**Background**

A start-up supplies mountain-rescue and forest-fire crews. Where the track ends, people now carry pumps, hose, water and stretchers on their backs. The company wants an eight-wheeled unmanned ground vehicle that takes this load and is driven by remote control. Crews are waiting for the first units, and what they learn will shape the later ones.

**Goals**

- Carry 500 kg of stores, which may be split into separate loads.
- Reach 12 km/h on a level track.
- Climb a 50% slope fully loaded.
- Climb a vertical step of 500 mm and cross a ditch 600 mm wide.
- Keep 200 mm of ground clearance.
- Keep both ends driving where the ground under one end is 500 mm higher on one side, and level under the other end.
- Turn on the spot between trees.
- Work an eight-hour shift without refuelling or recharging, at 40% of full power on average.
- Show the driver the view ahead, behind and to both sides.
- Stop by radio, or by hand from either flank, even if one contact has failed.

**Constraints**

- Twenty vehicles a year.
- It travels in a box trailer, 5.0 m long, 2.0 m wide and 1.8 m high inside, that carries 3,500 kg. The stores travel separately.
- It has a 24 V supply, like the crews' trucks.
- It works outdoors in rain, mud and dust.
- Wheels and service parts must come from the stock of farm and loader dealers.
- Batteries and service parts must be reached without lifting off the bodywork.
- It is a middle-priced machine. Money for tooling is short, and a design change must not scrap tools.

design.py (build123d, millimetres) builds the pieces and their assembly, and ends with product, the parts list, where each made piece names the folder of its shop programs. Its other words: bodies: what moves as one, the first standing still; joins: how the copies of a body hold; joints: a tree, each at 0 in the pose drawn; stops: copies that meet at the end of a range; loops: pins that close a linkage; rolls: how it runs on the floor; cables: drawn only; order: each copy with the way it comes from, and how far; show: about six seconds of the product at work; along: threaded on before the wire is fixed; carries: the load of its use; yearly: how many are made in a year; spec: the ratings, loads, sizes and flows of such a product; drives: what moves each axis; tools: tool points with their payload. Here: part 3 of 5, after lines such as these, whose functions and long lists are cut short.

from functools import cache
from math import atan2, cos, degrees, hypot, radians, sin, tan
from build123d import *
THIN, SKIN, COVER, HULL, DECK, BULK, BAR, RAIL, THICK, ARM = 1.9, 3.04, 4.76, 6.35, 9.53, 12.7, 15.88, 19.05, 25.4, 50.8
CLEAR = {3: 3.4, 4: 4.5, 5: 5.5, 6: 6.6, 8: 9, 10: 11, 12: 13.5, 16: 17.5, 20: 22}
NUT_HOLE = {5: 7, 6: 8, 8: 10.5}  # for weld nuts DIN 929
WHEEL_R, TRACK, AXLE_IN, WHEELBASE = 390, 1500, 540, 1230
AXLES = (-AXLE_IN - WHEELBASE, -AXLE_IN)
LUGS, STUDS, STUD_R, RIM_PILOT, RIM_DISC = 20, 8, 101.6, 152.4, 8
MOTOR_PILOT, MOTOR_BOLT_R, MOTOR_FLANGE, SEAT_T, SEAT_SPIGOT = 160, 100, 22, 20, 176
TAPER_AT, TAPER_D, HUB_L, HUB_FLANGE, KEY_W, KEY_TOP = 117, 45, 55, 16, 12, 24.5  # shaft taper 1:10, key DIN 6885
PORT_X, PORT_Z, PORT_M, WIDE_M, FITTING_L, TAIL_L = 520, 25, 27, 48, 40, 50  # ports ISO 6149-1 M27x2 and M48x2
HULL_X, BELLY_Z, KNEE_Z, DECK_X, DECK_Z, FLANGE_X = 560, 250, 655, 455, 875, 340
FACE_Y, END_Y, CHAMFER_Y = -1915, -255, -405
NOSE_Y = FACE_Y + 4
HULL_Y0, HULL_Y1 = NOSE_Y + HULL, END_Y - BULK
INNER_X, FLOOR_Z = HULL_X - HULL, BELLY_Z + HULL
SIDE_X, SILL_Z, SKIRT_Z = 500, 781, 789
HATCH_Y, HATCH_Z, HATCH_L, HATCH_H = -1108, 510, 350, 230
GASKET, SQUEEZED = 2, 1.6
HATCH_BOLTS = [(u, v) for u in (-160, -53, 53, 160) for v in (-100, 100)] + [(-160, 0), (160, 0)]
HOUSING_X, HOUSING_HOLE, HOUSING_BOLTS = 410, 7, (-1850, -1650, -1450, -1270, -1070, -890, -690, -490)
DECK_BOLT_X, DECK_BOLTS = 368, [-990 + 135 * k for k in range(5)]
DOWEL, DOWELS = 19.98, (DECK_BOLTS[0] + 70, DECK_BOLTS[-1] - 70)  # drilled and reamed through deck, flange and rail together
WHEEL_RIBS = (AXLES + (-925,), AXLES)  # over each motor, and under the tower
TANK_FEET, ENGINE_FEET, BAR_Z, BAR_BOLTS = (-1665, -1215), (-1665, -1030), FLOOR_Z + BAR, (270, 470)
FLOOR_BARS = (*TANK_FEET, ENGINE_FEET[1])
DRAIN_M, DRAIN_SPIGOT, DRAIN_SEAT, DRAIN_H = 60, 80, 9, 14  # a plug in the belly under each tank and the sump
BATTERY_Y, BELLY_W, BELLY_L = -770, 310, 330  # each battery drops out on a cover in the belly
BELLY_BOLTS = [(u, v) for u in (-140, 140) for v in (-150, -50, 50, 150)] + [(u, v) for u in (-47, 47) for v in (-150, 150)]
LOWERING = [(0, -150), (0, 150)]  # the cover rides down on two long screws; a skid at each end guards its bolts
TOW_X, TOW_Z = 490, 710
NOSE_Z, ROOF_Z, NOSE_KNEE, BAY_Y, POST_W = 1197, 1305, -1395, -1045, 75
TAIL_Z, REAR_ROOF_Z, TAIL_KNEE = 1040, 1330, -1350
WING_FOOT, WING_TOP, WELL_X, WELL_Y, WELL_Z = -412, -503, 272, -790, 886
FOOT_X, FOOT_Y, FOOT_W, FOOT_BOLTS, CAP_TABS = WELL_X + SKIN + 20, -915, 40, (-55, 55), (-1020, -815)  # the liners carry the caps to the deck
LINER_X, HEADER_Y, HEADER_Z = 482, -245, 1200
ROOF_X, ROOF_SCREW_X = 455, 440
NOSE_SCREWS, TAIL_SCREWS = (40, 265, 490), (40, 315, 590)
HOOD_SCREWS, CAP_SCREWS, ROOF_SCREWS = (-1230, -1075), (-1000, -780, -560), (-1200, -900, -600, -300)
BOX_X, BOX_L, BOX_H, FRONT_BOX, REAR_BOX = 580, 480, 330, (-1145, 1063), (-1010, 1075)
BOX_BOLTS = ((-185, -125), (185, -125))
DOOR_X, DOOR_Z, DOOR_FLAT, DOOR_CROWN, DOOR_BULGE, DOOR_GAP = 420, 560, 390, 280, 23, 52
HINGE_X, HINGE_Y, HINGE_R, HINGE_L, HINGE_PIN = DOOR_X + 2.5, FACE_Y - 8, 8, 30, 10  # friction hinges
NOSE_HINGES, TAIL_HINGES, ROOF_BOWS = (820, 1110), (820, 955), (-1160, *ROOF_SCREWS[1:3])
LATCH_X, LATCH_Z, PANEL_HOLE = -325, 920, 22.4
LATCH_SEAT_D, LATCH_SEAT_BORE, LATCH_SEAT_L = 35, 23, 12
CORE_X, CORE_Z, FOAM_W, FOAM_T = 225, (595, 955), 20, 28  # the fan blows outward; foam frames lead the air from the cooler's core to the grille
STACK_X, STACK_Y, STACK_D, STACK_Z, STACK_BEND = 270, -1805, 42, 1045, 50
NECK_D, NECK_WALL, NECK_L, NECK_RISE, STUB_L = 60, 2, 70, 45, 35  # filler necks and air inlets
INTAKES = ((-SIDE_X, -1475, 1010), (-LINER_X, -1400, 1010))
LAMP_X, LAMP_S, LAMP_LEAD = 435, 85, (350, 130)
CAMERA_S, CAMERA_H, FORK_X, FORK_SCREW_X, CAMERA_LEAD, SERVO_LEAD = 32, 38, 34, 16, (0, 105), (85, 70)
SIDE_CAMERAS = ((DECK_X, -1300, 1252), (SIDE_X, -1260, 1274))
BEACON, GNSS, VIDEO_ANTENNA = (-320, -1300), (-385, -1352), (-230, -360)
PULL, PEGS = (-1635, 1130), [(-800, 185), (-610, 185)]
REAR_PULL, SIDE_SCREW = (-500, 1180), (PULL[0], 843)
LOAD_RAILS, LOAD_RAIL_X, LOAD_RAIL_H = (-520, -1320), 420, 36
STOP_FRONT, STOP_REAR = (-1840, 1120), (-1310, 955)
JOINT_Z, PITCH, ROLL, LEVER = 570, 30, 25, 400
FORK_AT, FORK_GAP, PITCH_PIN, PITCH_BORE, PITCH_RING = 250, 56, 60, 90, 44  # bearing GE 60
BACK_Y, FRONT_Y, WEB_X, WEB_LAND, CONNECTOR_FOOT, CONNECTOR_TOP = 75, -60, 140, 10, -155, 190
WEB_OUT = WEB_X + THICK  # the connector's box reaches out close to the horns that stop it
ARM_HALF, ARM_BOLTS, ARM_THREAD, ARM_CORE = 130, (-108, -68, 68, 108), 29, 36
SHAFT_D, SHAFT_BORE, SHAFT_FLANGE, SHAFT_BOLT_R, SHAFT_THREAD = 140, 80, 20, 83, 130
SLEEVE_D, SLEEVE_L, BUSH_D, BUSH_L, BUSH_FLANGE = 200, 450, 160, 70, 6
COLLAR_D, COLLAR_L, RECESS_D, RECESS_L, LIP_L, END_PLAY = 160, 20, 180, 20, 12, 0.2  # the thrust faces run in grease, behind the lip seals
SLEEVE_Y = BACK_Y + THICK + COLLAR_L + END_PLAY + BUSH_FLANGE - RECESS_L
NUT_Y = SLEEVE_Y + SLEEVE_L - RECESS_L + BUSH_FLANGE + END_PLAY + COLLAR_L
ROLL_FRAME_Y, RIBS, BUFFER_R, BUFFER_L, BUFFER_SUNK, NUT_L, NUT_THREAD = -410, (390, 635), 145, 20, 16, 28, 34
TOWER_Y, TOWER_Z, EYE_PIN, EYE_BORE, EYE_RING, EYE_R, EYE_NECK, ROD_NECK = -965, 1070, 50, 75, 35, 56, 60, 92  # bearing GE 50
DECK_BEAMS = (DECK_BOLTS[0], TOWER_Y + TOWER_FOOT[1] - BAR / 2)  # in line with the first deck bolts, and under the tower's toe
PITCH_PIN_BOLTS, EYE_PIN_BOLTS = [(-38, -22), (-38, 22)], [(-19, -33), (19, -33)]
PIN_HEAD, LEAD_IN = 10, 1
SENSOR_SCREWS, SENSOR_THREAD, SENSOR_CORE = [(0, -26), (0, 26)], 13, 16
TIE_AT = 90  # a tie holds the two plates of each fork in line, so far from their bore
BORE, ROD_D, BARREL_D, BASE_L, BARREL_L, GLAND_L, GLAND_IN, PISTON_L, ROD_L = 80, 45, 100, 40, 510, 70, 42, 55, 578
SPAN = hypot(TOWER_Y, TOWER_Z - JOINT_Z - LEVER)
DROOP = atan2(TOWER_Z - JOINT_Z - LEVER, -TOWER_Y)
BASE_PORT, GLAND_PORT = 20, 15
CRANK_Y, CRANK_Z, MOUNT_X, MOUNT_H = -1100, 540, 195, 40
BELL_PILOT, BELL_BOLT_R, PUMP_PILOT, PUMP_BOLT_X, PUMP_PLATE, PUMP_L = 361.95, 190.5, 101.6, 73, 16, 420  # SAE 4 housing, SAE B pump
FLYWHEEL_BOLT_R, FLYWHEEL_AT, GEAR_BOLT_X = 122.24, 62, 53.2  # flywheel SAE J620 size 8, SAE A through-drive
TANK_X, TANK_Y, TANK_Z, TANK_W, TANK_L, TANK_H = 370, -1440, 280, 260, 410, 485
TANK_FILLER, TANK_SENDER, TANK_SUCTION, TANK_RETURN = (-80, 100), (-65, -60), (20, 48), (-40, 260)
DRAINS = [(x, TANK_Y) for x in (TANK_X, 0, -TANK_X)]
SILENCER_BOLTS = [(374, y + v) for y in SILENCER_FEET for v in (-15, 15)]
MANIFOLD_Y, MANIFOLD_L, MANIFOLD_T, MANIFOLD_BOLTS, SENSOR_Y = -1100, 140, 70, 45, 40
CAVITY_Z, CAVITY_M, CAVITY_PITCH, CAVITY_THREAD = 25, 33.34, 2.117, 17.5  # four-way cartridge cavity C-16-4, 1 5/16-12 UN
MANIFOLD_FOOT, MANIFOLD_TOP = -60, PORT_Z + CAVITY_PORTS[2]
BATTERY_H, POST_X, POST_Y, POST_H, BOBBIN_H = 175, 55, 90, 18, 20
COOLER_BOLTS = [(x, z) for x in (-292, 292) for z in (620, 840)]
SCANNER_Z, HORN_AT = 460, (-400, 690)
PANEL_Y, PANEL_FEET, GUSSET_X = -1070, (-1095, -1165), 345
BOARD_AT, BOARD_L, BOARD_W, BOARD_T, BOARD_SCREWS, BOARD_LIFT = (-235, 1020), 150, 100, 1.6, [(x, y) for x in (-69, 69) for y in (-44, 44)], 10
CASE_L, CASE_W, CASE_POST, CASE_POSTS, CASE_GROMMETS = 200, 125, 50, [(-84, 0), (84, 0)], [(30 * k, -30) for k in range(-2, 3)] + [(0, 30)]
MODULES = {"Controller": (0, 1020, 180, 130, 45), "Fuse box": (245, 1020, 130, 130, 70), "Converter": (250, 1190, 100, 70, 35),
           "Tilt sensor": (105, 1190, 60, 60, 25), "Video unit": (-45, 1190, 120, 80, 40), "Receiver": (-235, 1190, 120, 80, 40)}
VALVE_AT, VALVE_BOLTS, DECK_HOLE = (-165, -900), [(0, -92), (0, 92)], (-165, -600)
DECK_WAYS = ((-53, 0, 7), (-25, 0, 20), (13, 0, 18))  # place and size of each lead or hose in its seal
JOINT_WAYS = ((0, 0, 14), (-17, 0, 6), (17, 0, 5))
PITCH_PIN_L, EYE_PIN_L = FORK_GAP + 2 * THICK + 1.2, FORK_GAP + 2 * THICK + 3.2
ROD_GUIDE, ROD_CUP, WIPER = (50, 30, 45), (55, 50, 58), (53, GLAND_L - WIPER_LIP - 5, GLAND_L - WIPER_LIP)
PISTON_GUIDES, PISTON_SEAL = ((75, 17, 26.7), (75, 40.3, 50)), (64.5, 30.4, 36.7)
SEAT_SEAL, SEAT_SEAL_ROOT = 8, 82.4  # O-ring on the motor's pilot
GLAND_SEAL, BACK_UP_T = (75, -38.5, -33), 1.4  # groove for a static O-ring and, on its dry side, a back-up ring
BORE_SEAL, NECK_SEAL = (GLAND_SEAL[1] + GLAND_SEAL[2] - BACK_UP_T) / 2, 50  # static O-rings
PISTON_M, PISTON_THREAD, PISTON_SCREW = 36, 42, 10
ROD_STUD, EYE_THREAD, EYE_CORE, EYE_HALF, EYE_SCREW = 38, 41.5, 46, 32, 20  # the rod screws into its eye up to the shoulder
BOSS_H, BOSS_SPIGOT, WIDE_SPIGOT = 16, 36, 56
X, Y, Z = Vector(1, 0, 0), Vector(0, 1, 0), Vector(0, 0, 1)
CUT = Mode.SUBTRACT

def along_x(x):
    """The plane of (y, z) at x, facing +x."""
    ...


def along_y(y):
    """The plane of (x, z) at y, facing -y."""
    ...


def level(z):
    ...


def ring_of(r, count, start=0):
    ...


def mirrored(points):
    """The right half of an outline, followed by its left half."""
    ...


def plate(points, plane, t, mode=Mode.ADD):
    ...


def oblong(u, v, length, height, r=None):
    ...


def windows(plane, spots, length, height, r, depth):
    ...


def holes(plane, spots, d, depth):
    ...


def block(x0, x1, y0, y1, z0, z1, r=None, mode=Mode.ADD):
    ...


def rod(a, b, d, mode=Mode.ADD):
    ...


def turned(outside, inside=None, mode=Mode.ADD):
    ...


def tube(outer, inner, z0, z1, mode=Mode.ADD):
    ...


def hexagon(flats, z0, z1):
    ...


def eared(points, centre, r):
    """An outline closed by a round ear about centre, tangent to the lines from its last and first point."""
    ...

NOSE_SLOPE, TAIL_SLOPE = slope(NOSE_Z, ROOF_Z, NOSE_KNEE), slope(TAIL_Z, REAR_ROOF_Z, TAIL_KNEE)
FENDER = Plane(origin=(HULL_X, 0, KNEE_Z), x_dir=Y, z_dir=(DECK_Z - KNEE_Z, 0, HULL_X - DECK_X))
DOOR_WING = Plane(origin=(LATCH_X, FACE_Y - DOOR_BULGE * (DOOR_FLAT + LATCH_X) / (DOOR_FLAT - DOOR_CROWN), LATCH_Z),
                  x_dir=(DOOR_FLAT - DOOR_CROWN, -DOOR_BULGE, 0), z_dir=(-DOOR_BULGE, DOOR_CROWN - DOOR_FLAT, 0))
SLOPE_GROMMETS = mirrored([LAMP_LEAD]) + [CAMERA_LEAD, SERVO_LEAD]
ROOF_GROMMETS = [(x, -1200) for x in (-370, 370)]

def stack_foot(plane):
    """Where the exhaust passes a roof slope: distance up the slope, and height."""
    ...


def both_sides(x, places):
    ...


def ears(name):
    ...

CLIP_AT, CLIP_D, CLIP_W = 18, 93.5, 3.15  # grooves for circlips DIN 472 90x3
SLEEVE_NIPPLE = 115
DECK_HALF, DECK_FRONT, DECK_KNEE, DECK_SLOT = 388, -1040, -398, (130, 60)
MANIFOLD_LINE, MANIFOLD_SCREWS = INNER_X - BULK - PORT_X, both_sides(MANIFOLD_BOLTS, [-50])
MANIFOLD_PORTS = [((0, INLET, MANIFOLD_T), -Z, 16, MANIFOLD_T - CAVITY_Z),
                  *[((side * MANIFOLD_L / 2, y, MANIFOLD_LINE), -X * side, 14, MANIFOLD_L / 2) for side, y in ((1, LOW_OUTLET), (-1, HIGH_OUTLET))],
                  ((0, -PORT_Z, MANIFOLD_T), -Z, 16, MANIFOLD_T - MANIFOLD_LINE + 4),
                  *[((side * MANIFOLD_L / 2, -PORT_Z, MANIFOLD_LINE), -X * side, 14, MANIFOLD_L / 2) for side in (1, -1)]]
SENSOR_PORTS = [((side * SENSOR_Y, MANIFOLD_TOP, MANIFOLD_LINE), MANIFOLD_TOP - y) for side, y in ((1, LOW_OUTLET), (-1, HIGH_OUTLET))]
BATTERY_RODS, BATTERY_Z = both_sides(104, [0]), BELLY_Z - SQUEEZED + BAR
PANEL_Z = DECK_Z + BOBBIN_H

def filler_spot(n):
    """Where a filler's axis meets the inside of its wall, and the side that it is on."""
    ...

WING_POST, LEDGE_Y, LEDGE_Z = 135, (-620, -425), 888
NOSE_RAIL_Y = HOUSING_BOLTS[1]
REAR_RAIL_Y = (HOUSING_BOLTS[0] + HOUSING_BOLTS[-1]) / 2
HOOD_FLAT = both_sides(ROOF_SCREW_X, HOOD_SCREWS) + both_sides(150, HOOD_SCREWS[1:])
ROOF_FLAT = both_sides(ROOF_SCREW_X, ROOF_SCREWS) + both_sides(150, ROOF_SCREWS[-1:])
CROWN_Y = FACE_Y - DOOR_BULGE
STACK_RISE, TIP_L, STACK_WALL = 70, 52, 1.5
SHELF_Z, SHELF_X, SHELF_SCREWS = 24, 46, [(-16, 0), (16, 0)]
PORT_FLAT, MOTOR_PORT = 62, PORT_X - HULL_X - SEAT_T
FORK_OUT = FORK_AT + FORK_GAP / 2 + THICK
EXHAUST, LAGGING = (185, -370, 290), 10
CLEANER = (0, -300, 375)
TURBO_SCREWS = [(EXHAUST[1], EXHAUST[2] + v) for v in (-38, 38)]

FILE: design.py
def make_air_cleaner():
    with BuildPart() as cleaner:
        block(-30, 30, -110, 110, 0, 6, 8)
        block(-30, 30, -45, 45, 6, 40)
        rod((-200, 0, 95), (120, 0, 95), 150)
        rod((100, 0, 95), (135, 0, 95), 158)
        rod((-215, 0, 95), (-200, 0, 95), NECK_D)  # inlet
        rod((-145, 0, 95), (-145, 0, 310.2 - CLEANER[2]), 56)
        holes(Plane.XY, [(0, -95), (0, 95)], CLEAR[8], 6)
    return cleaner.part


COOLER_Y = HULL_Y0 + BOBBIN_H
OIL_PORTS = [(258, COOLER_Y + 55, z) for z in (829, 792)]


def make_cooler():
    with BuildPart() as cooler:
        block(-245, 245, COOLER_Y, COOLER_Y + 85, 505, 985, 8)
        for x, z in COOLER_BOLTS:
            block(x * 0.8, x * 1.06, COOLER_Y, COOLER_Y + 8, z - 18, z + 18)
        holes(along_y(COOLER_Y + 8), COOLER_BOLTS, 8, 8)
        windows(along_y(COOLER_Y + 5), [(0, z) for z in range(CORE_Z[0] + 17, CORE_Z[1], 25)], 2 * CORE_X, 15, None, 5)
        for port in OIL_PORTS:
            rod(port, Vector(port) - X * 15, 25)
        rod((0, COOLER_Y + 85, 742), (0, COOLER_Y + 135, 742), 380)  # shroud and fan
        rod((0, COOLER_Y + 90, 742), (0, COOLER_Y + 135, 742), 366, CUT)
        rod((0, COOLER_Y + 85, 742), (0, COOLER_Y + 150, 742), 110)
        for u, v in ring_of(186, 6):
            rod((0, COOLER_Y + 128, 742), (u, COOLER_Y + 128, 742 + v), 8)
    return cooler.part


def make_battery():
    with BuildPart() as battery:
        block(-87.5, 87.5, -121, 121, 0, BATTERY_H, 6)
        for side in (1, -1):
            block(25 - POST_X, -90, side * (POST_Y - 30), side * 125, BATTERY_H - POST_H, BATTERY_H, mode=CUT)
            rod((-POST_X, side * POST_Y, BATTERY_H - POST_H), (-POST_X, side * POST_Y, BATTERY_H), 18)
    return battery.part


FUSE_H = 24


def make_terminal_fuse():
    with BuildPart() as fuse:
        tube(30, 18, 2 - POST_H, 0)
        block(-15, 15, -15, 15, 0, FUSE_H, 3)
    return fuse.part


def make_oil_filter():
    with BuildPart() as can:
        turned([(PORT_M / 2, -16), (PORT_M / 2, 0), (40, 0), (40, 100), (32, 110)])
        rod((0, 0, 75), (0, 55, 75), 25)
    return can.part


def foam_frame(half, low, high):
    """Round an opening, about its middle plane."""
    with BuildPart() as frame:
        plate(oblong(0, (low + high) / 2, 2 * (half + FOAM_W), high - low + 2 * FOAM_W), along_y(FOAM_T / 2), FOAM_T)
        windows(along_y(FOAM_T / 2), [(0, (low + high) / 2)], 2 * half, high - low, None, FOAM_T)
    return frame.part


def make_bay_seal():
    """Keeps the well's rain out of the engine bay."""
    lip = DECK_Z + DECK - 0.8
    with BuildPart() as seal:
        plate([(BAY_Y + u, lip + v) for u, v in ((0, 30), (0, 8), (25, 0), (29, 0), (29, 2), (3, 10), (3, 30))], along_x(1 - WELL_X), 2 * WELL_X - 2)
    return seal.part


def make_pitch_valve():
    with BuildPart() as valve:
        block(-50, 50, -105, 105, 0, 10, 6)
        block(-50, 50, -78, 78, 10, 90)
        block(-24, 24, -60, 20, 90, 140, 4)
        rod((-85, -20, 115), (85, -20, 115), 44)
        holes(Plane.XY, VALVE_BOLTS, CLEAR[8], 10)
    return valve.part


def module(name):
    width, height, depth = MODULES[name][2:]
    with BuildPart() as case:
        block(-width / 2, width / 2, -height / 2, height / 2, 0, depth - 10, 6)
        block(-width / 2 - 17, width / 2 + 17, -12, 12, 0, 4, 4)
        block(-width / 2 + 8, width / 2 - 8, -14, 14, depth - 10, depth, 3)  # keyed sockets
        holes(Plane.XY, both_sides(width / 2 + 9, [0]), CLEAR[5], 4)
    return case.part


def make_scanner():
    with BuildPart() as scanner:
        block(-50, 50, -25, 25, -HULL - SQUEEZED, 0, 6)
        block(-76, 76, -32, 32, 0, 5, 6)
        block(-56, 56, -32, 32, 5, 60, 6)
        holes(Plane.XY, both_sides(66, [0]), CLEAR[6], 5)
    return scanner.part


# ---------------------------------------------------------------- bought: lamps, cameras and door fittings

LAMP_PIVOT, LAMP_MIDDLE = 16, 56


def make_lamp_foot():
    with BuildPart() as foot:
        rod((0, 0, -15), (0, 0, 0), 8)
        block(-17, 17, -11, 11, 0, 4, 3)
        for x in (-17, 13):
            plate(eared([(-11, 4), (11, 4)], (0, LAMP_PIVOT), 9), along_x(x), 4)
        rod((-17, 0, LAMP_PIVOT), (17, 0, LAMP_PIVOT), 6)
    return foot.part


def make_lamp_housing():
    with BuildPart() as lamp:
        plate(oblong(0, LAMP_MIDDLE, 92, 92, 10), along_y(4), 22)
        plate(oblong(0, LAMP_MIDDLE, 70, 70, 10), along_y(16), 12)
        for x in range(-30, 31, 12):
            block(x - 1.5, x + 1.5, 4, 30, LAMP_MIDDLE - 32, LAMP_MIDDLE + 32)
        rod((-13, 0, 0), (13, 0, 0), 18)
        block(-13, 13, -7, 4, 0, 14)
        rod((-13, 0, 0), (13, 0, 0), 6, CUT)
        windows(along_y(-15), [(0, LAMP_MIDDLE)], 80, 80, 6, 3)
    return lamp.part


def make_lamp_lens():
    with BuildPart() as lens:
        plate(oblong(0, LAMP_MIDDLE, 80, 80, 6), along_y(-15), 3)
    return lens.part


def make_beacon_base():
    with BuildPart() as base:
        turned([(6, -14), (6, 0), (13, 0), (13, 6), (9, 8), (9, 38), (30, 44), (40, 58), (40, 68)])
    return base.part


def make_beacon_lens():
    with BuildPart() as lens:
        turned([(40, 68), (37, 165, 20), (10, 165)])
    return lens.part


def make_gnss_antenna():
    with BuildPart() as antenna:
        turned([(6, -14), (6, 0), (38, 0), (38, 22, 8), (10, 22)])
    return antenna.part


def make_video_antenna():
    with BuildPart() as antenna:
        turned([(6, -14), (6, 0), (22, 0), (22, 25), (9, 40), (7, 130)])
    return antenna.part


CAMERA_HALF, TRUNNION = FORK_X - SKIN - 1.5, 9


def make_end_camera():
    half, shaft = CAMERA_HALF, along_x(FORK_X) * make_servo_output()
    with BuildPart() as camera:
        plate(oblong(0, 0, 52, 40, 8), along_x(-half), 2 * half)
        block(-half, half, -34, -15, 14, 17)  # sun shade
        rod((0, -26, 0), (0, -29, 0), 24)
        add(shaft, mode=CUT)
        rod((TRUNNION - half, 0, 0), (-half, 0, 0), 5, CUT)
    return camera.part


def make_servo():
    with BuildPart() as servo:
        block(-23, 23, -12, 12, 0, 2.5, 3)
        block(-13.5, 13.5, -14, 14, 0, 30, 3)
        holes(Plane.XY, both_sides(18, [0]), CLEAR[3], 2.5)
        holes(Plane.XY, [(0, 0)], 6.1, 12)
    return servo.part


def make_servo_output():
    tip = CAMERA_HALF - TRUNNION - FORK_X
    with BuildPart() as output:
        rod((0, 0, tip), (0, 0, 11.9), 6)
        block(-3, 3, 2.5, 3, tip, tip + TRUNNION + 1, mode=CUT)  # flat
    return output.part


def make_side_camera():
    with BuildPart() as camera:
        plate(oblong(0, 27, 72, 54, 6), along_y(30), 60)
        rod((0, -30, 27), (0, -33, 27), 32)
        holes(Plane.XY, SHELF_SCREWS, 5, 9)
    return camera.part


def make_hinge_pin():
    """The lower half, welded to the post."""
    with BuildPart() as half:
        rod((0, 0, -HINGE_L), (0, 0, 0), 2 * HINGE_R - 0.4)
        block(3, 16, HINGE_R - 3, HINGE_R, -HINGE_L, 0)
        rod((0, 0, 0), (0, 0, 20), HINGE_PIN)
    return half.part


def make_hinge_socket():
    with BuildPart() as half:
        rod((0, 0, 0), (0, 0, HINGE_L), 2 * HINGE_R - 0.4)
        block(-16, -3, HINGE_R - 3, HINGE_R, 0, HINGE_L)
        rod((0, 0, 0), (0, 0, 21), HINGE_PIN + 0.1, CUT)
    return half.part


LATCH_Y = DOOR_WING.origin.Y + (SKIN - LATCH_SEAT_L) / 2
CAM_AT = LATCH_Y - HULL_Y0  # the door's foam frame presses the cam flat on the end plate


def make_latch_body():
    with BuildPart() as body:
        turned([(11, -20), (11, 0), (15, 0), (14, 4)], [(6, -20), (6, 4)])
    return body.part

def make_latch_handle():
    with BuildPart() as handle:
        turned([(8, CAM_AT), (8, -20.05), (5.95, -20.05), (5.95, 4.05), (9, 4.05), (9, 16)])
        block(-6, 6, -82, 0, 9, 16, 2)
        block(-4, 4, -4, 4, CAM_AT - 3.9, CAM_AT)
        holes(level(CAM_AT - 4), [(0, 0)], 5, 12)
    return handle.part


def make_latch_cam():
    with BuildPart() as cam:
        block(-10, 10, -62, 10, -4, 0, 6)
        block(4, 10, -62, -25, -4, 0, mode=CUT)
        plate([(4, 0), (4, -4), (21, -11.5), (23, -8)], along_y(-25), 37)  # the ramp draws the door onto its foam
        windows(level(-4), [(0, 0)], 8.05, 8.05, None, 4)
    return cam.part


def wing_screw(length):
    with BuildPart() as screw:
        turned([(4, -length), (4, 0), (8, 0), (6.25, 10)])
        plate(mirrored([(6, 1), (20, 12, 4), (16, 22, 4), (4, 9)]), along_x(-1.5), 3)
    return screw.part


def make_lashing_peg():
    with BuildPart() as peg:
        turned([(9, 0), (9, 28), (13, 30), (13, 36), (11, 38)])
    return peg.part


def make_stop_button():
    with BuildPart() as button:
        turned([(11, -45), (11, 0), (15, 0), (15, 10), (9, 10), (9, 16), (20, 16), (20, 28, 8), (5, 30)])
    return button.part


def grommet(hole, bore, wall, lip):
    with BuildPart() as part:
        turned([(hole / 2 + lip, -wall - lip), (hole / 2 + lip, -wall), (hole / 2, -wall), (hole / 2, 0), (hole / 2 + lip, 0), (hole / 2 + lip, lip)],
               [(bore / 2, -wall - lip), (bore / 2, lip)])
    return part.part


def make_edge_guard():
    length, width = DECK_SLOT
    with BuildPart() as guard:
        for lip, z, height in ((2, -DECK - 2, 2), (0, -DECK, DECK), (2, 0, 2)):
            plate(oblong(0, 0, length + 2 * lip, width + 2 * lip, width / 2 + lip), level(z), height)
        for u, v, d in DECK_WAYS:
            holes(level(-DECK - 2), [(u, v)], d, DECK + 4)
    return guard.part


def make_bulkhead_grommet():
    with BuildPart() as seal:
        add(grommet(60, 0, BULK, 3))
        for u, v, d in JOINT_WAYS:
            holes(level(-BULK - 3), [(u, v)], d, BULK + 6)
    return seal.part


def make_shaft_plug():
    """It grips the leads on the pitch axis, so that pitching only bends them."""
    with BuildPart() as plug:
        core, rib = SHAFT_BORE / 2 - 4, SHAFT_BORE / 2 + 1
        ribs = [corner for z in (4, 13, 22) for corner in ((core, z), (rib, z), (rib, z + 3), (core, z + 6))]
        turned([(core, 0), *ribs, (core, 30)])
        for u, v, d in JOINT_WAYS[:2]:
            holes(Plane.XY, [(u, v)], d, 30)
    return plug.part


# ---------------------------------------------------------------- bought: fasteners

HEX = {5: (8, 3.5, 4.7), 6: (10, 4, 5.2), 8: (13, 5.3, 6.8), 10: (16, 6.4, 8.4), 12: (18, 7.5, 10.8), 16: (24, 10, 14.8), 20: (30, 12.5, 18)}  # flats, head, nut
CAP = {3: (5.5, 2.5), 4: (7, 3), 5: (8.5, 4), 6: (10, 5), 8: (13, 6), 10: (16, 8), 12: (18, 10)}  # head, key
BUTTON = {4: (7.6, 2.2, 2.5), 5: (9.5, 2.75, 3), 6: (10.5, 3.3, 4), 8: (14, 4.4, 5)}  # head, height, key


def make_nut(d, flats, height):
    with BuildPart() as nut:
        hexagon(flats, 0, height)
        holes(Plane.XY, [(0, 0)], d, height)
    return nut.part


def weld_nut(d, flats, height):
    with BuildPart() as nut:
        add(make_nut(d, flats, height))
        tube(NUT_HOLE[d] - 0.1, d, -0.7, 0)
    return nut.part


@cache
def standard(code):
    """A catalogue fastener, from its name."""
    kind, size = code.split()
    d, length = (*map(int, size.lstrip("M").split("x")), 0)[:2]
    if kind in ("ISO4032", "ISO4035"):
        return make_nut(d, HEX[d][0], HEX[d][2] if kind == "ISO4032" else d / 2)
    with BuildPart() as part:
        if kind in ("ISO2338", "MAGNET"):
            rod((0, 0, 0), (0, 0, length), d)
        elif kind == "ISO7040":
            add(make_nut(d, HEX[d][0], HEX[d][2]))
            tube(HEX[d][0] - 1, d, 0, HEX[d][2] + 0.3 * d)
        elif kind == "STANDOFF":
            tube({3: 4.2, 4: 7.1}[d], d, 0, length)
        else:
            rod((0, 0, -length), (0, 0, 0), d)
        if kind == "ISO4017":
            hexagon(HEX[d][0], 0, HEX[d][1])
        elif kind == "ISO4026":
            plate(ring_of(d / 4 / cos(radians(30)), 6), level(-d / 2), d / 2, CUT)
        elif kind in ("ISO4762", "ISO7380"):
            head, height, key = (CAP[d][0], d, CAP[d][1]) if kind == "ISO4762" else BUTTON[d]
            turned([(head / 2, 0), (head / 2, height)] if kind == "ISO4762" else [(head / 2, 0), (head / 2, 0.5), (head / 2.6, height * 0.7), (key * 0.65, height)])
            plate(ring_of(key / 2 / cos(radians(30)), 6), level(height * 0.45), height, CUT)
    return part.part


FASTENERS = {
    "Motor screw": "ISO4762 M12x40", "Arm bolt": "ISO4017 M20x50", "Hatch bolt": "ISO4017 M6x14", "Foot bolt": "ISO4017 M8x16", "Rail bolt": "ISO4017 M6x14",
    "Belly bolt": "ISO4017 M6x14", "Housing bolt": "ISO4017 M6x10", "Deck dowel": "ISO2338 20x35", "Piston screw": "ISO4026 M8x20", "Coupling screw": "ISO4762 M10x25",
    "Deck bolt": "ISO4017 M16x35", "Shaft screw": "ISO4762 M12x40", "Pin bolt": "ISO4017 M10x30", "Sensor screw": "ISO4762 M5x16", "Magnet": "MAGNET 10x3",
    "Bell bolt": "ISO4017 M10x35", "Pump screw": "ISO4762 M12x35", "Gear pump screw": "ISO4762 M10x25", "Mount nut": "ISO7040 M12", "Silencer screw": "ISO4762 M8x20",
    "Cleaner bolt": "ISO4017 M8x20", "Cooler bolt": "ISO4017 M8x16", "Tank bolt": "ISO4017 M10x16", "Manifold screw": "ISO4762 M10x80", "Battery bolt": "ISO4017 M10x200",
    "Valve bolt": "ISO4017 M8x20", "Panel bolt": "ISO4017 M8x12", "Module screw": "ISO4762 M5x12", "Board standoff": "STANDOFF M3x10", "Board screw": "ISO4762 M3x8",
    "Cover pillar": "STANDOFF M4x50", "Cover screw": "ISO7380 M4x12", "Scanner screw": "ISO4762 M6x14", "Roof screw": "ISO7380 M6x12", "Lowering screw": "ISO4017 M10x240",
    "Silencer bolt": "ISO4017 M6x12", "Lamp nut": "ISO7040 M8", "Antenna nut": "ISO4035 M12", "Fork screw": "ISO7380 M5x14", "Fork nut": "ISO7040 M5",
    "Bobbin nut": "ISO7040 M8", "Servo screw": "ISO4762 M3x6", "Camera pivot": "ISO2338 5x14", "Shelf screw": "ISO7380 M6x12", "Camera screw": "ISO7380 M5x10",
    "Cam screw": "ISO7380 M5x10", "Eye screw": "ISO4026 M8x12", "Side screw": "ISO7380 M8x20", "Side nut": "ISO7040 M8",
}

# ---------------------------------------------------------------- where every copy sits

FRONT, REAR = Location(), Rot(0, 0, 180)
BODIES = (FRONT, REAR)
JOINT = Pos(0, 0, JOINT_Z)


def at(origin, z, x=None):
    return Plane(origin=origin, z_dir=z, x_dir=x).location


def on(plane, spots, lift=0, under=False):
    """Places on a plane or in a piece's frame, lifted along its z, or turned over to face away from it."""
    frame = plane.location if isinstance(plane, Plane) else plane
    return [frame * Pos(u, v, lift) * Rot(180 * under, 0, 0) for u, v in spots]


def each(frames, places):
    return [frame * place for frame in frames for place in places]


def both(places):
    return each(BODIES, places)


def sides(x, y, z):
    """On both side walls, with z outward and y up."""
    return [at((side * x, y, z), X * side, Y * side) for side in (1, -1)]


def upright(x, y=0, z=0):
    """A plate drawn in (y, z), from x on."""
    return at((x, y, z), X, Y)


HERE = Location()
STATIONS = both([at((side * (HULL_X + SEAT_T), y, WHEEL_R), X * side, way) for side in (1, -1) for y, way in zip(AXLES, (Y, -Y))])
HUBS = each(STATIONS, [Pos(0, 0, TAPER_AT)])
WHEEL_SPOTS = [(place * Pos(0, 0, TRACK / 2 - HULL_X - SEAT_T)).position for place in STATIONS]
RIMS = [at(spot, X * (1 if spot.X > 0 else -1), -Z) for spot in WHEEL_SPOTS]
HATCHES = both(sides(HULL_X, HATCH_Y, HATCH_Z))
PADS = both([at((side * INNER_X, MANIFOLD_Y, WHEEL_R), -X * side, -Y * side) for side in (1, -1)])
MANIFOLDS = each(PADS, [Pos(0, 0, BULK)])
TANKS = both([Pos(side * TANK_X, TANK_Y, TANK_Z) * turn for side, turn in ((1, HERE), (-1, REAR))])
OUTLET_ENDS = each(TANKS[::2], [REAR])
TANK_DRAINS, SENDERS = each(TANKS, [Rot(180, 0, 0)]), each(TANKS, [Pos(*TANK_SENDER, TANK_H)])
SUCTIONS, RETURNS = (each(OUTLET_ENDS, on(along_y(-TANK_L / 2), [spot])) for spot in (TANK_SUCTION, TANK_RETURN))
NECKS = [BODIES[n // 2] * at(p, (side, 0, tan(radians(NECK_RISE))), Y * side) for n, (p, side) in enumerate(map(filler_spot, range(4)))]
AIR_INLETS = [body * at(spot, -X) for body, spot in zip(BODIES, INTAKES)]
BELLY_DRAINS = both(on(level(BELLY_Z), DRAINS, under=True))
BATTERIES = both([Pos(side * TANK_X, BATTERY_Y, BATTERY_Z) * turn for side, turn in ((1, HERE), (-1, REAR))])
ENGINES = both([Pos(0, CRANK_Y, CRANK_Z)])
BELLS = both([at((0, CRANK_Y, CRANK_Z), Y, X)])
PUMPS = each(BELLS, [Pos(0, 0, PUMP_PLATE)])
PANEL = along_y(PANEL_Y - SKIN)
BOARDS = both(on(PANEL, [BOARD_AT]))
SLOPES = [body * plane.offset(SKIN).location for body, plane in zip(BODIES, (NOSE_SLOPE, TAIL_SLOPE))]
TOPS = [body * Pos(0, 0, z + SKIN) for body, z in zip(BODIES, (ROOF_Z, REAR_ROOF_Z))]
LAMP_FEET = each(SLOPES, on(HERE, both_sides(LAMP_X, [LAMP_S])))
LAMPS = [Pos((foot * Pos(0, 0, LAMP_PIVOT)).position) * BODIES[k // 2] for k, foot in enumerate(LAMP_FEET)]
FORKS = each(SLOPES, [Pos(0, CAMERA_S, 0)])
CAMERAS = [Pos((fork * Pos(0, 0, CAMERA_H)).position) * body for fork, body in zip(FORKS, BODIES)]
SERVOS = each(FORKS, [upright(FORK_X, 0, CAMERA_H)])
SHELVES = [body * Pos(side * x, y, z) * turn for body, (x, y, z) in zip(BODIES, SIDE_CAMERAS) for side, turn in ((1, HERE), (-1, REAR))]
SIDE_VIEWS = [body * Pos(side * (x + SHELF_X), y, z + SHELF_Z) * Rot(0, 0, 90 * side) for body, (x, y, z) in zip(BODIES, SIDE_CAMERAS) for side in (1, -1)]
FRONT_BOXES, REAR_BOXES = sides(DECK_X, *FRONT_BOX), each([REAR], sides(LINER_X, *REAR_BOX))
STACKS = [body * Pos(STACK_X, STACK_Y, stack_foot(plane)[1]) for body, plane in zip(BODIES, (NOSE_SLOPE, TAIL_SLOPE))]
HINGES = [body * Pos(HINGE_X, HINGE_Y, z) for body, heights in zip(BODIES, (NOSE_HINGES, TAIL_HINGES)) for z in heights]
LATCHES = both(on(along_y(LATCH_Y), [(LATCH_X, LATCH_Z)]))
STOPS = [at((-SIDE_X, *STOP_FRONT), -X), *each([REAR], sides(LINER_X, *STOP_REAR))]
ANTENNAS = on(TOPS[0], [BEACON, GNSS]) + on(TOPS[1], [VIDEO_ANTENNA])
ARMS = [JOINT * upright(side * FORK_AT) for side in (1, -1)]
ROLL_AXIS = lambda y: JOINT * at((0, y, 0), Y, X)
ROLL_STOPS = [JOINT * Rot(0, side * ROLL, 0) * at((side * (ARM / 2 + BUFFER_L), BACK_Y + THICK + ARM / 2, BUFFER_R), Y, X * side) for side in (1, -1)]
PITCH_PINS = [JOINT * at((side * FORK_OUT, 0, 0), X * side, Y) for side in (1, -1)]
PIVOTS = [(0, TOWER_Y, TOWER_Z), (0, 0, JOINT_Z + LEVER)]
EYE_PINS = [Pos(*pivot) * upright(FORK_GAP / 2 + THICK) for pivot in PIVOTS]
STROKE_WAY = Vector(0, cos(DROOP), -sin(DROOP))
CYLINDER = lambda s: at(Vector(PIVOTS[0]) + STROKE_WAY * s, STROKE_WAY, X)
EYES = [at(pivot, X, way.cross(X)) for pivot, way in zip(PIVOTS, (-STROKE_WAY, STROKE_WAY))]
GLAND_S, PISTON_S = EYE_NECK + BASE_L + BARREL_L, SPAN - ROD_NECK - ROD_L
CYLINDER_PORTS = [CYLINDER(s) * at((-BARREL_D / 2, 0, 0), -X) for s in (EYE_NECK + BASE_PORT, GLAND_S + GLAND_PORT)]
SENSOR = JOINT * upright(WEB_OUT)
SCANNER = at((0, HULL_Y0 + SQUEEZED, SCANNER_Z), Y, X)
VALVE = Pos(*VALVE_AT, DECK_Z + DECK)
FEET, TAB_SPOTS = on(level(DECK_Z + DECK), both_sides(FOOT_X, [FOOT_Y])), both_sides(FOOT_X, CAP_TABS)
ROOF_SPOTS = (on(SLOPES[0], both_sides(ROOF_SCREW_X, NOSE_SCREWS)) + on(TOPS[0], HOOD_FLAT + both_sides(ROOF_SCREW_X, CAP_SCREWS))
              + on(SLOPES[1], both_sides(ROOF_SCREW_X, TAIL_SCREWS)) + on(TOPS[1], ROOF_FLAT))
MODULE_SPOTS = both(on(PANEL, [spot for name in MODULES if name != "Receiver" for spot in ears(name)])) + on(PANEL, ears("Receiver"))


def spread(frames, spots, lift=0, under=False):
    return each(frames, on(HERE, spots, lift, under))


AT = {
    "Hull side A": BODIES, "Hull side B": BODIES, "Belly": BODIES, "Nose plate": [FRONT], "Tail plate": [REAR],
    "Pitch bulkhead": [FRONT], "Roll bulkhead": [REAR], "Roll frame": [REAR],
    "Bulkhead rib": [Pos(0, HULL_Y1, z - BAR / 2) for z in RIBS],
    "Floor bar": both([Pos(0, y, FLOOR_Z) for y in FLOOR_BARS]),
    "Deck rail": on(level(DECK_Z - HULL - RAIL), both_sides(DECK_BOLT_X, [0])),
    "Wheel rib": [body * Pos(0, y, 0) * turn for body, ribs in zip(BODIES, WHEEL_RIBS) for turn in (HERE, REAR) for y in ribs],
    "Motor seat": spread(STATIONS, [(0, 0)], -SEAT_T), "Seat seal": spread(STATIONS, [(0, 0)], SEAT_SEAL - SEAT_T),
    "Belly cover": spread(BATTERIES, [(0, 0)], -BAR - HULL), "Belly gasket": spread(BATTERIES, [(0, 0)], (SQUEEZED - GASKET) / 2 - BAR),
    "Belly bolt": spread(BATTERIES, BELLY_BOLTS, -BAR - HULL, under=True),
    "Lowering screw": spread(BATTERIES, LOWERING, -BAR - HULL, under=True),
    "Skid": each(BATTERIES, [turn * Pos(0, BELLY_L / 2 + 5, SQUEEZED - BAR) * Rot(0, 180, 0) for turn in (HERE, REAR)]),
    "Belly boss": BELLY_DRAINS, "Belly plug": spread(BELLY_DRAINS, [(0, 0)], DRAIN_SEAT),
    "Tow eye": both([at((x, NOSE_Y, TOW_Z), X, Z) for x in (TOW_X, -TOW_X)]) + [at((x, -END_Y, TOW_Z), X, Z) for x in (TOW_X, -TOW_X)],
    "Hatch gasket": spread(HATCHES, [(0, 0)], (SQUEEZED - GASKET) / 2),
    "Hatch": spread(HATCHES, [(0, 0)], SQUEEZED), "Hatch bolt": spread(HATCHES, HATCH_BOLTS, SQUEEZED + COVER),

    "Wheel motor": STATIONS, "Motor shaft": STATIONS, "Hub key": STATIONS, "Hub": HUBS,
    "Motor screw": spread(STATIONS, ring_of(MOTOR_BOLT_R, 4, 45), MOTOR_FLANGE),
    "Castle nut": spread(HUBS, [(0, 0)], HUB_L),
    "Wheel stud": spread(HUBS, ring_of(STUD_R, STUDS), HUB_L - HUB_FLANGE, under=True),
    "Wheel nut": spread(HUBS, ring_of(STUD_R, STUDS), HUB_L + RIM_DISC),
    "Rim": RIMS, "Tyre sensor": RIMS, "Tyre": [at(spot, -X, Z) for spot in WHEEL_SPOTS],

    "Pitch lug": [JOINT * upright(side * FORK_AT + u) for side in (1, -1) for u in (FORK_GAP / 2, -FORK_GAP / 2 - THICK)],
    "Connector back": [JOINT * at((0, BACK_Y + THICK, 0), -Y, X)], "Connector front": [JOINT * at((0, FRONT_Y + THICK, 0), -Y, X)],
    "Connector web": [JOINT * upright(x) for x in (WEB_X, -WEB_OUT)], "Connector arm": ARMS,
    "Lever": [JOINT * upright(x) for x in (FORK_GAP / 2, -FORK_GAP / 2 - THICK)],
    "Fork tie": [JOINT * at((side * FORK_AT, -TIE_AT, 0), -Y, X) for side in (1, -1)] + [Pos(0, y + 5, z - TIE_AT - DECK) for _, y, z in PIVOTS],
    "Arm bolt": on(ROLL_AXIS(BACK_Y + THICK), both_sides(FORK_AT, ARM_BOLTS)),
    "Roll stop": ROLL_STOPS, "Roll buffer": each(ROLL_STOPS, [at((0, 0, 0), -X)]), "Roll dog": [JOINT * upright(0)],
    "Roll shaft": [ROLL_AXIS(FRONT_Y)], "Shaft screw": on(ROLL_AXIS(FRONT_Y), ring_of(SHAFT_BOLT_R, 6), -SHAFT_FLANGE, under=True),
    "Roll housing": [ROLL_AXIS(SLEEVE_Y)], "Roll nut": [ROLL_AXIS(NUT_Y)],
    "Roll bush": on(ROLL_AXIS(SLEEVE_Y), [(0, 0)], RECESS_L + BUSH_L, under=True) + [ROLL_AXIS(SLEEVE_Y + SLEEVE_L - RECESS_L - BUSH_L)],
    "Grease seal": [ROLL_AXIS(SLEEVE_Y + 1), ROLL_AXIS(SLEEVE_Y + SLEEVE_L - LIP_L - 1)],
    "Front collar": [ROLL_AXIS(BACK_Y + THICK)], "Rear collar": on(ROLL_AXIS(NUT_Y), [(0, 0)], under=True),
    "Shaft plug": [ROLL_AXIS(0)], "Magnet holder": spread(PITCH_PINS[:1], [(0, 0)], -PITCH_PIN_L),
    "Pitch bearing outer": ARMS, "Pitch bearing inner": ARMS,
    "Circlip": each(ARMS, [Pos(0, 0, CLIP_AT), Pos(0, 0, -CLIP_AT - 3)]),
    "Pin spacer": each(ARMS[:1], [Pos(0, 0, PITCH_RING / 2), Rot(180, 0, 0) * Pos(0, 0, PITCH_RING / 2)]),  # one fork locates, the other floats
    "Pitch pin": PITCH_PINS, "Cylinder pin": EYE_PINS,
    "Pin bolt": spread(PITCH_PINS, PITCH_PIN_BOLTS, PIN_HEAD) + spread(EYE_PINS, EYE_PIN_BOLTS, PIN_HEAD),
    "Grease nipple": spread(PITCH_PINS + EYE_PINS, [(0, 0)], PIN_HEAD) + [ROLL_AXIS(SLEEVE_Y) * at((SLEEVE_D / 2, 0, SLEEVE_NIPPLE), X)],
    "Magnet": spread(PITCH_PINS[:1], [(0, 0)], -PITCH_PIN_L), "Angle sensor": [SENSOR], "Sensor screw": on(SENSOR, SENSOR_SCREWS, 5),
    "Bulkhead grommet": [ROLL_AXIS(END_Y)],
    "Deck": [FRONT], "Deck bolt": on(level(DECK_Z + DECK), both_sides(DECK_BOLT_X, DECK_BOLTS)),
    "Deck dowel": on(level(DECK_Z - HULL - RAIL), both_sides(DECK_BOLT_X, DOWELS)),
    "Deck beam": [Pos(0, y, DECK_Z) for y in DECK_BEAMS],
    "Tower": [upright(x, TOWER_Y, TOWER_Z) for x in (FORK_GAP / 2, -FORK_GAP / 2 - THICK)],
    "Edge guard": [Pos(*DECK_HOLE, DECK_Z + DECK)], "Pitch valve": [VALVE], "Valve bolt": on(VALVE, VALVE_BOLTS, 10),

    "Cylinder eye": EYES[:1], "Rod eye": EYES[1:], "Eye bearing outer": EYES, "Eye bearing inner": EYES,
    "Eye spacer": each(EYES, [Pos(0, 0, EYE_RING / 2), Rot(180, 0, 0) * Pos(0, 0, EYE_RING / 2)]),
    "Eye screw": [EYES[1] * at((PISTON_M / 2 + 12, EYE_SCREW - ROD_NECK, 0), X)],
    "Cylinder base": [CYLINDER(EYE_NECK)], "Barrel": [CYLINDER(EYE_NECK + BASE_L)], "Gland": [CYLINDER(GLAND_S)],
    "Piston": [CYLINDER(PISTON_S)], "Piston rod": [CYLINDER(PISTON_S)], "Cylinder fitting": CYLINDER_PORTS,
    "Bore seal": [CYLINDER(GLAND_S + BORE_SEAL)], "Back-up ring": [CYLINDER(GLAND_S + GLAND_SEAL[2] - BACK_UP_T)],
    "Neck seal": [CYLINDER(PISTON_S + NECK_SEAL)],
    "Piston seal": [CYLINDER(PISTON_S + PISTON_SEAL[1] + 0.5)], "Piston guide": [CYLINDER(PISTON_S + groove[1]) for groove in PISTON_GUIDES],
    "Rod guide": [CYLINDER(GLAND_S + ROD_GUIDE[1])], "Rod seal": [CYLINDER(GLAND_S + ROD_CUP[1])], "Wiper": [CYLINDER(GLAND_S + WIPER[1])],
    "Piston screw": [CYLINDER(PISTON_S) * at((PISTON_M / 2 + 20, 0, PISTON_SCREW), X)],

    "Engine": ENGINES, "Pump plate": BELLS, "Tandem pump": PUMPS,
    "Coupling": spread(BELLS, [(0, 0)], -FLYWHEEL_AT), "Coupling screw": spread(BELLS, ring_of(FLYWHEEL_BOLT_R, 6), 12 - FLYWHEEL_AT),
    "Bell bolt": spread(BELLS, ring_of(BELL_BOLT_R, 12, 15), PUMP_PLATE), "Pump screw": spread(PUMPS, both_sides(PUMP_BOLT_X, [0]), 16),
    "Gear pump": spread(PUMPS[:1], [(0, 0)], PUMP_L), "Pump cover": spread(PUMPS[1:], [(0, 0)], PUMP_L),
    "Gear pump screw": spread(PUMPS, both_sides(GEAR_BOLT_X, [0]), PUMP_L + 12),
    "Engine mount": both(on(level(BAR_Z), both_sides(MOUNT_X, ENGINE_FEET))),
    "Mount nut": both(on(level(BAR_Z + MOUNT_H + 12), both_sides(MOUNT_X, ENGINE_FEET))),
    "Flex pipe": BODIES, "Silencer screw": each(ENGINES, on(along_x(EXHAUST[0] + 10), TURBO_SCREWS)),
    "Silencer": BODIES, "Silencer bolt": both(on(level(DECK_Z + 5), SILENCER_BOLTS)),
    "Cooler seal": both([Pos(0, (HULL_Y0 + COOLER_Y) / 2, 0)]),
    **{f"{end} door seal": [body * Pos(0, (CROWN_Y + 2 * SKIN + NOSE_Y) / 2, 0)] for end, body in zip(("Nose", "Tail"), BODIES)},
    "Air cleaner": each(ENGINES, [Pos(*CLEANER)]), "Cleaner bolt": spread(ENGINES, [(0, CLEANER[1] + v) for v in (-95, 95)], CLEANER[2] + 6),
    "Cooler": BODIES, "Cooler mount": both(on(along_y(COOLER_Y), COOLER_BOLTS)), "Cooler bolt": both(on(along_y(NOSE_Y), COOLER_BOLTS)),
    "Tank bottom": TANKS, "Tank top": TANKS, "Tank baffle": TANKS, "Tank end": TANKS + each(TANKS[1::2], [REAR]), "Outlet end": OUTLET_ENDS,
    "Port boss": TANK_DRAINS + RETURNS, "Wide boss": SENDERS + SUCTIONS,
    "Hose stub": spread(TANKS, [TANK_FILLER], TANK_H) + each(AIR_INLETS, [HERE, *on(HERE, [(0, 0)], -SKIN, under=True)]), "Intake cap": AIR_INLETS,
    "Filler inlet": NECKS, "Filler neck": NECKS, "Filler cap": spread(NECKS, [(0, 0)], NECK_L),
    **{name: spread(bosses, [(0, 0)], BOSS_H) for name, bosses in (("Drain plug", TANK_DRAINS), ("Oil filter", RETURNS), ("Tank fitting", SUCTIONS),
                                                                   ("Level sender", SENDERS[::2]), ("Fuel sender", SENDERS[1::2]))},
    "Tank bolt": both(on(level(BAR_Z + SKIN), [spot for x in BAR_BOLTS for spot in both_sides(x, TANK_FEET)])),
    "Manifold pad": PADS, "Manifold": MANIFOLDS, "Manifold screw": spread(MANIFOLDS, MANIFOLD_SCREWS, MANIFOLD_T),
    "Flow divider": each(MANIFOLDS, [at((0, MANIFOLD_TOP, CAVITY_Z), Y, X)]),
    "Pressure sensor": each(MANIFOLDS, [at(mouth, Y) for mouth, _ in SENSOR_PORTS]),
    "Port fitting": each(STATIONS, [at((PORT_FLAT, y, MOTOR_PORT), X) for y in (-PORT_Z, PORT_Z)])
    + each(MANIFOLDS, [at(mouth, -way) for mouth, way, *_ in MANIFOLD_PORTS]),
    "Battery tray": BATTERIES, "Battery": spread(BATTERIES, [(0, 0)], SKIN), "Battery clamp": spread(BATTERIES, [(0, 0)], SKIN + BATTERY_H),
    "Battery bar": spread(BATTERIES, [(0, 0)], -BAR), "Battery bolt": spread(BATTERIES, BATTERY_RODS, SKIN + BATTERY_H + DECK),
    "Terminal fuse": spread(BATTERIES[::2], [(-POST_X, -POST_Y)], SKIN + BATTERY_H),

    "Control panel": BODIES, "Panel mount": both(on(level(DECK_Z), both_sides(DECK_BOLT_X, PANEL_FEET))),
    "Panel gusset": both(on(level(PANEL_Z + SKIN), both_sides(GUSSET_X, [PANEL_Y - SKIN]))),
    "Bobbin nut": both(on(level(DECK_Z - HULL), both_sides(DECK_BOLT_X, PANEL_FEET), under=True)),
    "Panel bolt": both(on(level(PANEL_Z + SKIN), both_sides(DECK_BOLT_X, PANEL_FEET))),
    **{name: both(on(PANEL, [MODULES[name][:2]]))[:1 if name == "Receiver" else 2] for name in MODULES},
    "Module screw": spread(MODULE_SPOTS, [(0, 0)], 4), "Module nut": spread(MODULE_SPOTS, [(0, 0)], -SKIN, under=True),
    "Board standoff": spread(BOARDS, BOARD_SCREWS, -SKIN), "IO board": spread(BOARDS, [(0, 0)], BOARD_LIFT - SKIN),
    "Board screw": spread(BOARDS, BOARD_SCREWS, BOARD_LIFT - SKIN + BOARD_T),
    "Cover pillar": spread(BOARDS, CASE_POSTS, -SKIN), "Board cover": BOARDS, "Cover screw": spread(BOARDS, CASE_POSTS, CASE_POST),
    "Cover gasket": spread(BOARDS, [(0, 0)], (SQUEEZED - GASKET) / 2), "Scanner gasket": on(SCANNER, [(0, 0)], -(SQUEEZED + GASKET) / 2),
    "Scanner": [SCANNER], "Scanner screw": on(SCANNER, both_sides(66, [0]), 5), "Horn": [at((HORN_AT[0], HULL_Y0, HORN_AT[1]), Y)],

    "Nose side left": [FRONT], "Nose side right": [FRONT], "Wing left": [FRONT], "Wing right": [FRONT], "Bay wall": [FRONT], "Hood": [FRONT],
    "Wing liner": [Pos(0, 0, (WELL_Z + ROOF_Z) / 2) * Rot(0, turn, 0) for turn in (0, 180)],
    "Liner foot": FEET, "Foot bolt": spread(FEET, [(0, v) for v in FOOT_BOLTS], HULL), "Cap tab": on(level(ROOF_Z - HULL), TAB_SPOTS),
    "Wing cap": [Pos(0, 0, ROOF_Z + SKIN / 2) * Rot(0, turn, 0) for turn in (0, 180)],
    "Nose rail": [Pos(0, NOSE_RAIL_Y, 0) * turn for turn in (HERE, REAR)],
    "Rear rail": [Pos(0, -REAR_RAIL_Y, 0) * turn for turn in (HERE, REAR)],
    "Side post": sides(SIDE_X, NOSE_KNEE - 20, SKIRT_Z + 5),
    "Drip rail": [Pos(side * DECK_X, -930, FRONT_BOX[1] + BOX_H / 2 + 8) * turn for side, turn in ((1, HERE), (-1, REAR))],
    "Pull": [body * at((side * x, *spot), Z, -Y * side) for body, x, spot in zip(BODIES, (SIDE_X, LINER_X), (PULL, REAR_PULL)) for side in (1, -1)],
    "Wing post": on(HERE, both_sides(DECK_X + SKIN / 2, [0])), "Wing ledge": on(level(LEDGE_Z), both_sides(DECK_X + 8, [0])), "Bay seal": [FRONT],
    "Side screw": sides(SIDE_X, *SIDE_SCREW), "Side nut": spread(sides(SIDE_X, *SIDE_SCREW), [(0, 0)], -2 * SKIN, under=True),
    "Load rail": on(TOPS[1], [(0, y) for y in LOAD_RAILS]),
    "Lashing peg": [at((side * p.X, p.Y, p.Z), (side * FENDER.z_dir.X, 0, FENDER.z_dir.Z)) for side in (1, -1) for p in map(FENDER.from_local_coords, PEGS)],
    "Rear roof": [REAR], "Rear side left": [REAR], "Rear side right": [REAR], "Rear liner left": [REAR], "Rear liner right": [REAR],
    "Rear wall": [REAR], "Rear header": [REAR],
    "Housing bolt": on(level(DECK_Z + SKIN), both_sides(HOUSING_X, HOUSING_BOLTS)),
    "Rail bolt": each([REAR], on(level(DECK_Z + HULL), both_sides(HOUSING_X, HOUSING_BOLTS))),
    "Roof screw": ROOF_SPOTS + on(TOPS[0], TAB_SPOTS),
    "Roof nut": spread(ROOF_SPOTS[:-2], [(0, 0)], -2 * SKIN, under=True),  # the header is thick enough to tap
    "Nose hinge post": [FRONT], "Tail hinge post": [REAR], "Roof bow": [REAR * Pos(0, y, REAR_ROOF_Z) for y in ROOF_BOWS],
    "Front box": FRONT_BOXES, "Front box spacer": spread(FRONT_BOXES, BOX_BOLTS), "Front box bolt": spread(FRONT_BOXES, BOX_BOLTS, BOX_X - DECK_X),
    "Rear box": REAR_BOXES, "Rear box spacer": spread(REAR_BOXES, BOX_BOLTS), "Rear box bolt": spread(REAR_BOXES, BOX_BOLTS, BOX_X - LINER_X),
    "Weld nut": spread(FRONT_BOXES + REAR_BOXES, BOX_BOLTS, -SKIN, under=True),
    "Nose door": [FRONT], "Tail door": [REAR], "Nose grille": [FRONT], "Tail grille": [REAR],
    "Door cap": [body * Pos(0, 0, z - DOOR_GAP) for body, z in zip(BODIES, (NOSE_Z, TAIL_Z))],
    "Hinge pin": HINGES, "Hinge socket": HINGES, "Latch seat": LATCHES, "Latch body": LATCHES, "Latch handle": LATCHES,
    "Latch cam": spread(LATCHES, [(0, 0)], CAM_AT), "Cam screw": spread(LATCHES, [(0, 0)], CAM_AT - 4, under=True),
    "Stop button": STOPS, "Panel nut": spread(LATCHES, [(0, 0)], -LATCH_SEAT_L, under=True) + spread(STOPS, [(0, 0)], -SKIN, under=True),
    "Nose stack": STACKS[:1], "Tail stack": STACKS[1:], "Nose inlet": STACKS[:1], "Tail inlet": STACKS[1:],
    "Stack tip": each(STACKS, [Pos(0, 0, STACK_RISE) * Rot(STACK_BEND, 0, 0)]),
    "Lamp foot": LAMP_FEET, "Lamp housing": LAMPS, "Lamp lens": LAMPS, "Lamp nut": spread(LAMP_FEET, [(0, 0)], -SKIN, under=True),
    "Beacon base": ANTENNAS[:1], "Beacon lens": ANTENNAS[:1], "GNSS antenna": ANTENNAS[1:2], "Video antenna": ANTENNAS[2:],
    "Antenna nut": spread(ANTENNAS, [(0, 0)], -SKIN, under=True),

    "Camera fork": FORKS, "Fork screw": spread(FORKS, both_sides(FORK_SCREW_X, [0]), SKIN),
    "Fork nut": spread(FORKS, both_sides(FORK_SCREW_X, [0]), -SKIN, under=True),
    "End camera": CAMERAS, "Servo": SERVOS, "Servo output": each(CAMERAS, [upright(FORK_X)]), "Servo screw": spread(SERVOS, both_sides(18, [0]), 2.5),
    "Camera pivot": each(CAMERAS, [at((TRUNNION - CAMERA_HALF, 0, 0), -X)]),
    "Camera shelf": SHELVES, "Shelf screw": each(SHELVES, on(along_x(SKIN), both_sides(18, [0]))),
    "Shelf nut": each(SHELVES, on(along_x(-SKIN), both_sides(18, [0]), under=True)),
    "Side camera": SIDE_VIEWS, "Camera screw": spread(SIDE_VIEWS, SHELF_SCREWS, -SKIN, under=True),
    "Grommet": [place for k in (0, 1) for place in on(SLOPES[k], SLOPE_GROMMETS) + on(TOPS[k], ROOF_GROMMETS)],
    "Cover grommet": on(BOARDS[0], CASE_GROMMETS, CASE_POST) + on(BOARDS[1], CASE_GROMMETS[:1] + CASE_GROMMETS[2:], CASE_POST),
    "Blind grommet": on(BOARDS[1], CASE_GROMMETS[1:2], CASE_POST),  # the rear body has no pitch valve
}


def placed(name, shape):
    return [place * shape for place in AT[name]]


def copy(name, *numbers):
    """Names of those copies of a piece; of all, without numbers."""
    return [f"{name}-{k}" for k in numbers or range(1, len(AT[name]) + 1)]


def share(name, k, of=2):
    """The copies of a piece that belong to the k-th of so many like units."""
    count = len(AT[name]) // of
    return copy(name)[k * count:(k + 1) * count]


def among(name, test):
    return [c for c, place in zip(copy(name), AT[name]) if test(place.position)]


def in_body(name, k):
    """The copies of a piece that lie in the front (0) or the rear (1) half."""
    return among(name, lambda p: (p.Y > 0) == k)


def place_of(c):
    name, _, number = c.rpartition("-")
    return AT[name][int(number) - 1]


def axis_of(place, way=Z):
    return (place * Pos(way)).position - place.position


def point(place, *p):
    return (place * Pos(*p)).position


# ---------------------------------------------------------------- joins and order of assembly

# Every weldment is finished and painted before it is fitted out, and hoses and leads are laid before deck and housings; the order mixes these
# Screws, studs and the gland are set with threadlocker, which also seals the through holes in the hull; no join names it

JOINS = []


def join(kind, first, others):
    JOINS.extend([first, other, kind] for other in others)


def put(copies, way=None, travel=None, path=None):
    step = {"put": [copies] if isinstance(copies, str) else copies}
    return [step | ({"path": [list(move) for move in path]} if path else {"from": list(way), "travel": travel} if way else {})]


def fit(copies, travel, way=Z):
    """Puts each copy in along its own axis; those that come the same way share a step."""
    steps = {}
    for c in copies:
        steps.setdefault(tuple(round(v, 6) + 0 for v in axis_of(place_of(c), way)), []).append(c)
    return [step for line, same in steps.items() for step in put(same, line, travel)]


def reach(copies, travel, inward=220):
    """Like fit, for what lies under a fender: down through the open hull, and outward."""
    steps = {}
    for c in copies:
        side = 1 if place_of(c).position.X > 0 else -1
        steps.setdefault((side, *(round(v, 6) + 0 for v in axis_of(place_of(c)))), []).append(c)
    return [step for (side, *line), same in steps.items() for step in put(same, path=[Vector(line) * travel, -X * side * inward, Z * 700])]


def group(name, steps, way=None, travel=None, path=None):
    """Builds the steps aside, then puts them in as one."""
    return [{"group": name, "steps": steps}] + put("@" + name, way, travel, path)


def with_nuts(sheet, nuts):
    join("weld", sheet, nuts)
    return put(sheet) + reach(nuts, 5)


def fork(name, plates, tie, way, travel):
    """Two plates are welded to their tie and bored in one pass. The fork is then welded in with a mandrel through it, by seams 150 and more
    from the bore; the spherical bearing in it takes what is left of the pull."""
    join("weld", f"Fork tie-{tie}", plates)
    return group(name, put(plates[0]) + put(f"Fork tie-{tie}", -X, 30) + put(plates[1], -X, 30), way, travel)


def filler_steps(n, wall):
    """The neck and its inlet on either face of a wall; on the fuel side the engine's air inlet too."""
    way = X * (1 if NECKS[n].position.X > 0 else -1)
    outer, inner = [f"Filler neck-{n + 1}"] + [f"Hose stub-{n + 4}"] * (n % 2), [f"Filler inlet-{n + 1}"] + [f"Hose stub-{n + 5}"] * (n % 2)
    join("weld", wall, outer + inner)
    return put(outer, way, 30) + put(inner, -way, 150)


END_NAME, SIDE_NAME = ("front", "rear"), ("oil", "fuel")


def hull_steps(k):
    """Fillet welds, MAG."""
    x, y = axis_of(BODIES[k], X), axis_of(BODIES[k], Y)
    belly, walls = f"Belly-{k + 1}", [f"Hull side A-{k + 1}", f"Hull side B-{k + 1}"]
    end, bulk, inner = ("Nose plate-1", "Pitch bulkhead-1", copy("Bulkhead rib")) if k == 0 else ("Tail plate-1", "Roll bulkhead-1", copy("Roll frame"))
    join("weld", belly, walls + [end, bulk] + share("Floor bar", k) + share("Belly boss", k) + share("Skid", k))
    join("weld", end, share("Tow eye", k, 3))
    steps = put(belly) + put(share("Floor bar", k), Z, 200) + fit(share("Belly boss", k) + share("Skid", k), 20) + put(bulk, y, 50) + put(inner, Z, 600)
    for side, wall in enumerate(walls):
        m, way = 2 * k + side, x * (1 - 2 * side)
        ribs, pad = in_body("Wheel rib", k)[side * len(WHEEL_RIBS[k]):][:len(WHEEL_RIBS[k])], f"Manifold pad-{m + 1}"
        join("weld", wall, [end, bulk, pad] + inner + ribs + share("Motor seat", m, 4))
        steps += group(f"{END_NAME[k]} wall {side + 1}", put(wall) + put(ribs + [pad], -way, 250), way, 300)
    steps += put(end, -y, 50) + fit(share("Motor seat", k), 30) + put(share("Tow eye", k, 3), -y, 30)
    if k == 0:
        join("weld", bulk, inner + copy("Pitch lug"))
        for side, (wall, rail) in enumerate(zip(walls, copy("Deck rail"))):
            join("weld", wall, [rail] + share("Lashing peg", side))
            steps += put(rail, path=[X * (120 * side - 60) * 2, Z * 100])
            steps += fork(f"pitch fork {side + 1}", share("Pitch lug", side), side + 1, Y, 50)
        return steps + fit(copy("Lashing peg"), 20)
    join("weld", belly, inner)
    join("weld", bulk, share("Tow eye", 2, 3) + ["Roll dog-1"])
    join("weld", "Roll housing-1", [bulk, "Roll dog-1"] + inner)
    housing = put("Roll housing-1") + put("Roll dog-1", Z, 200)  # the seat under the dog is bored after this seam
    return steps + group("roll housing", housing, -Y, 350) + put(share("Tow eye", 2, 3), -Y, 30)
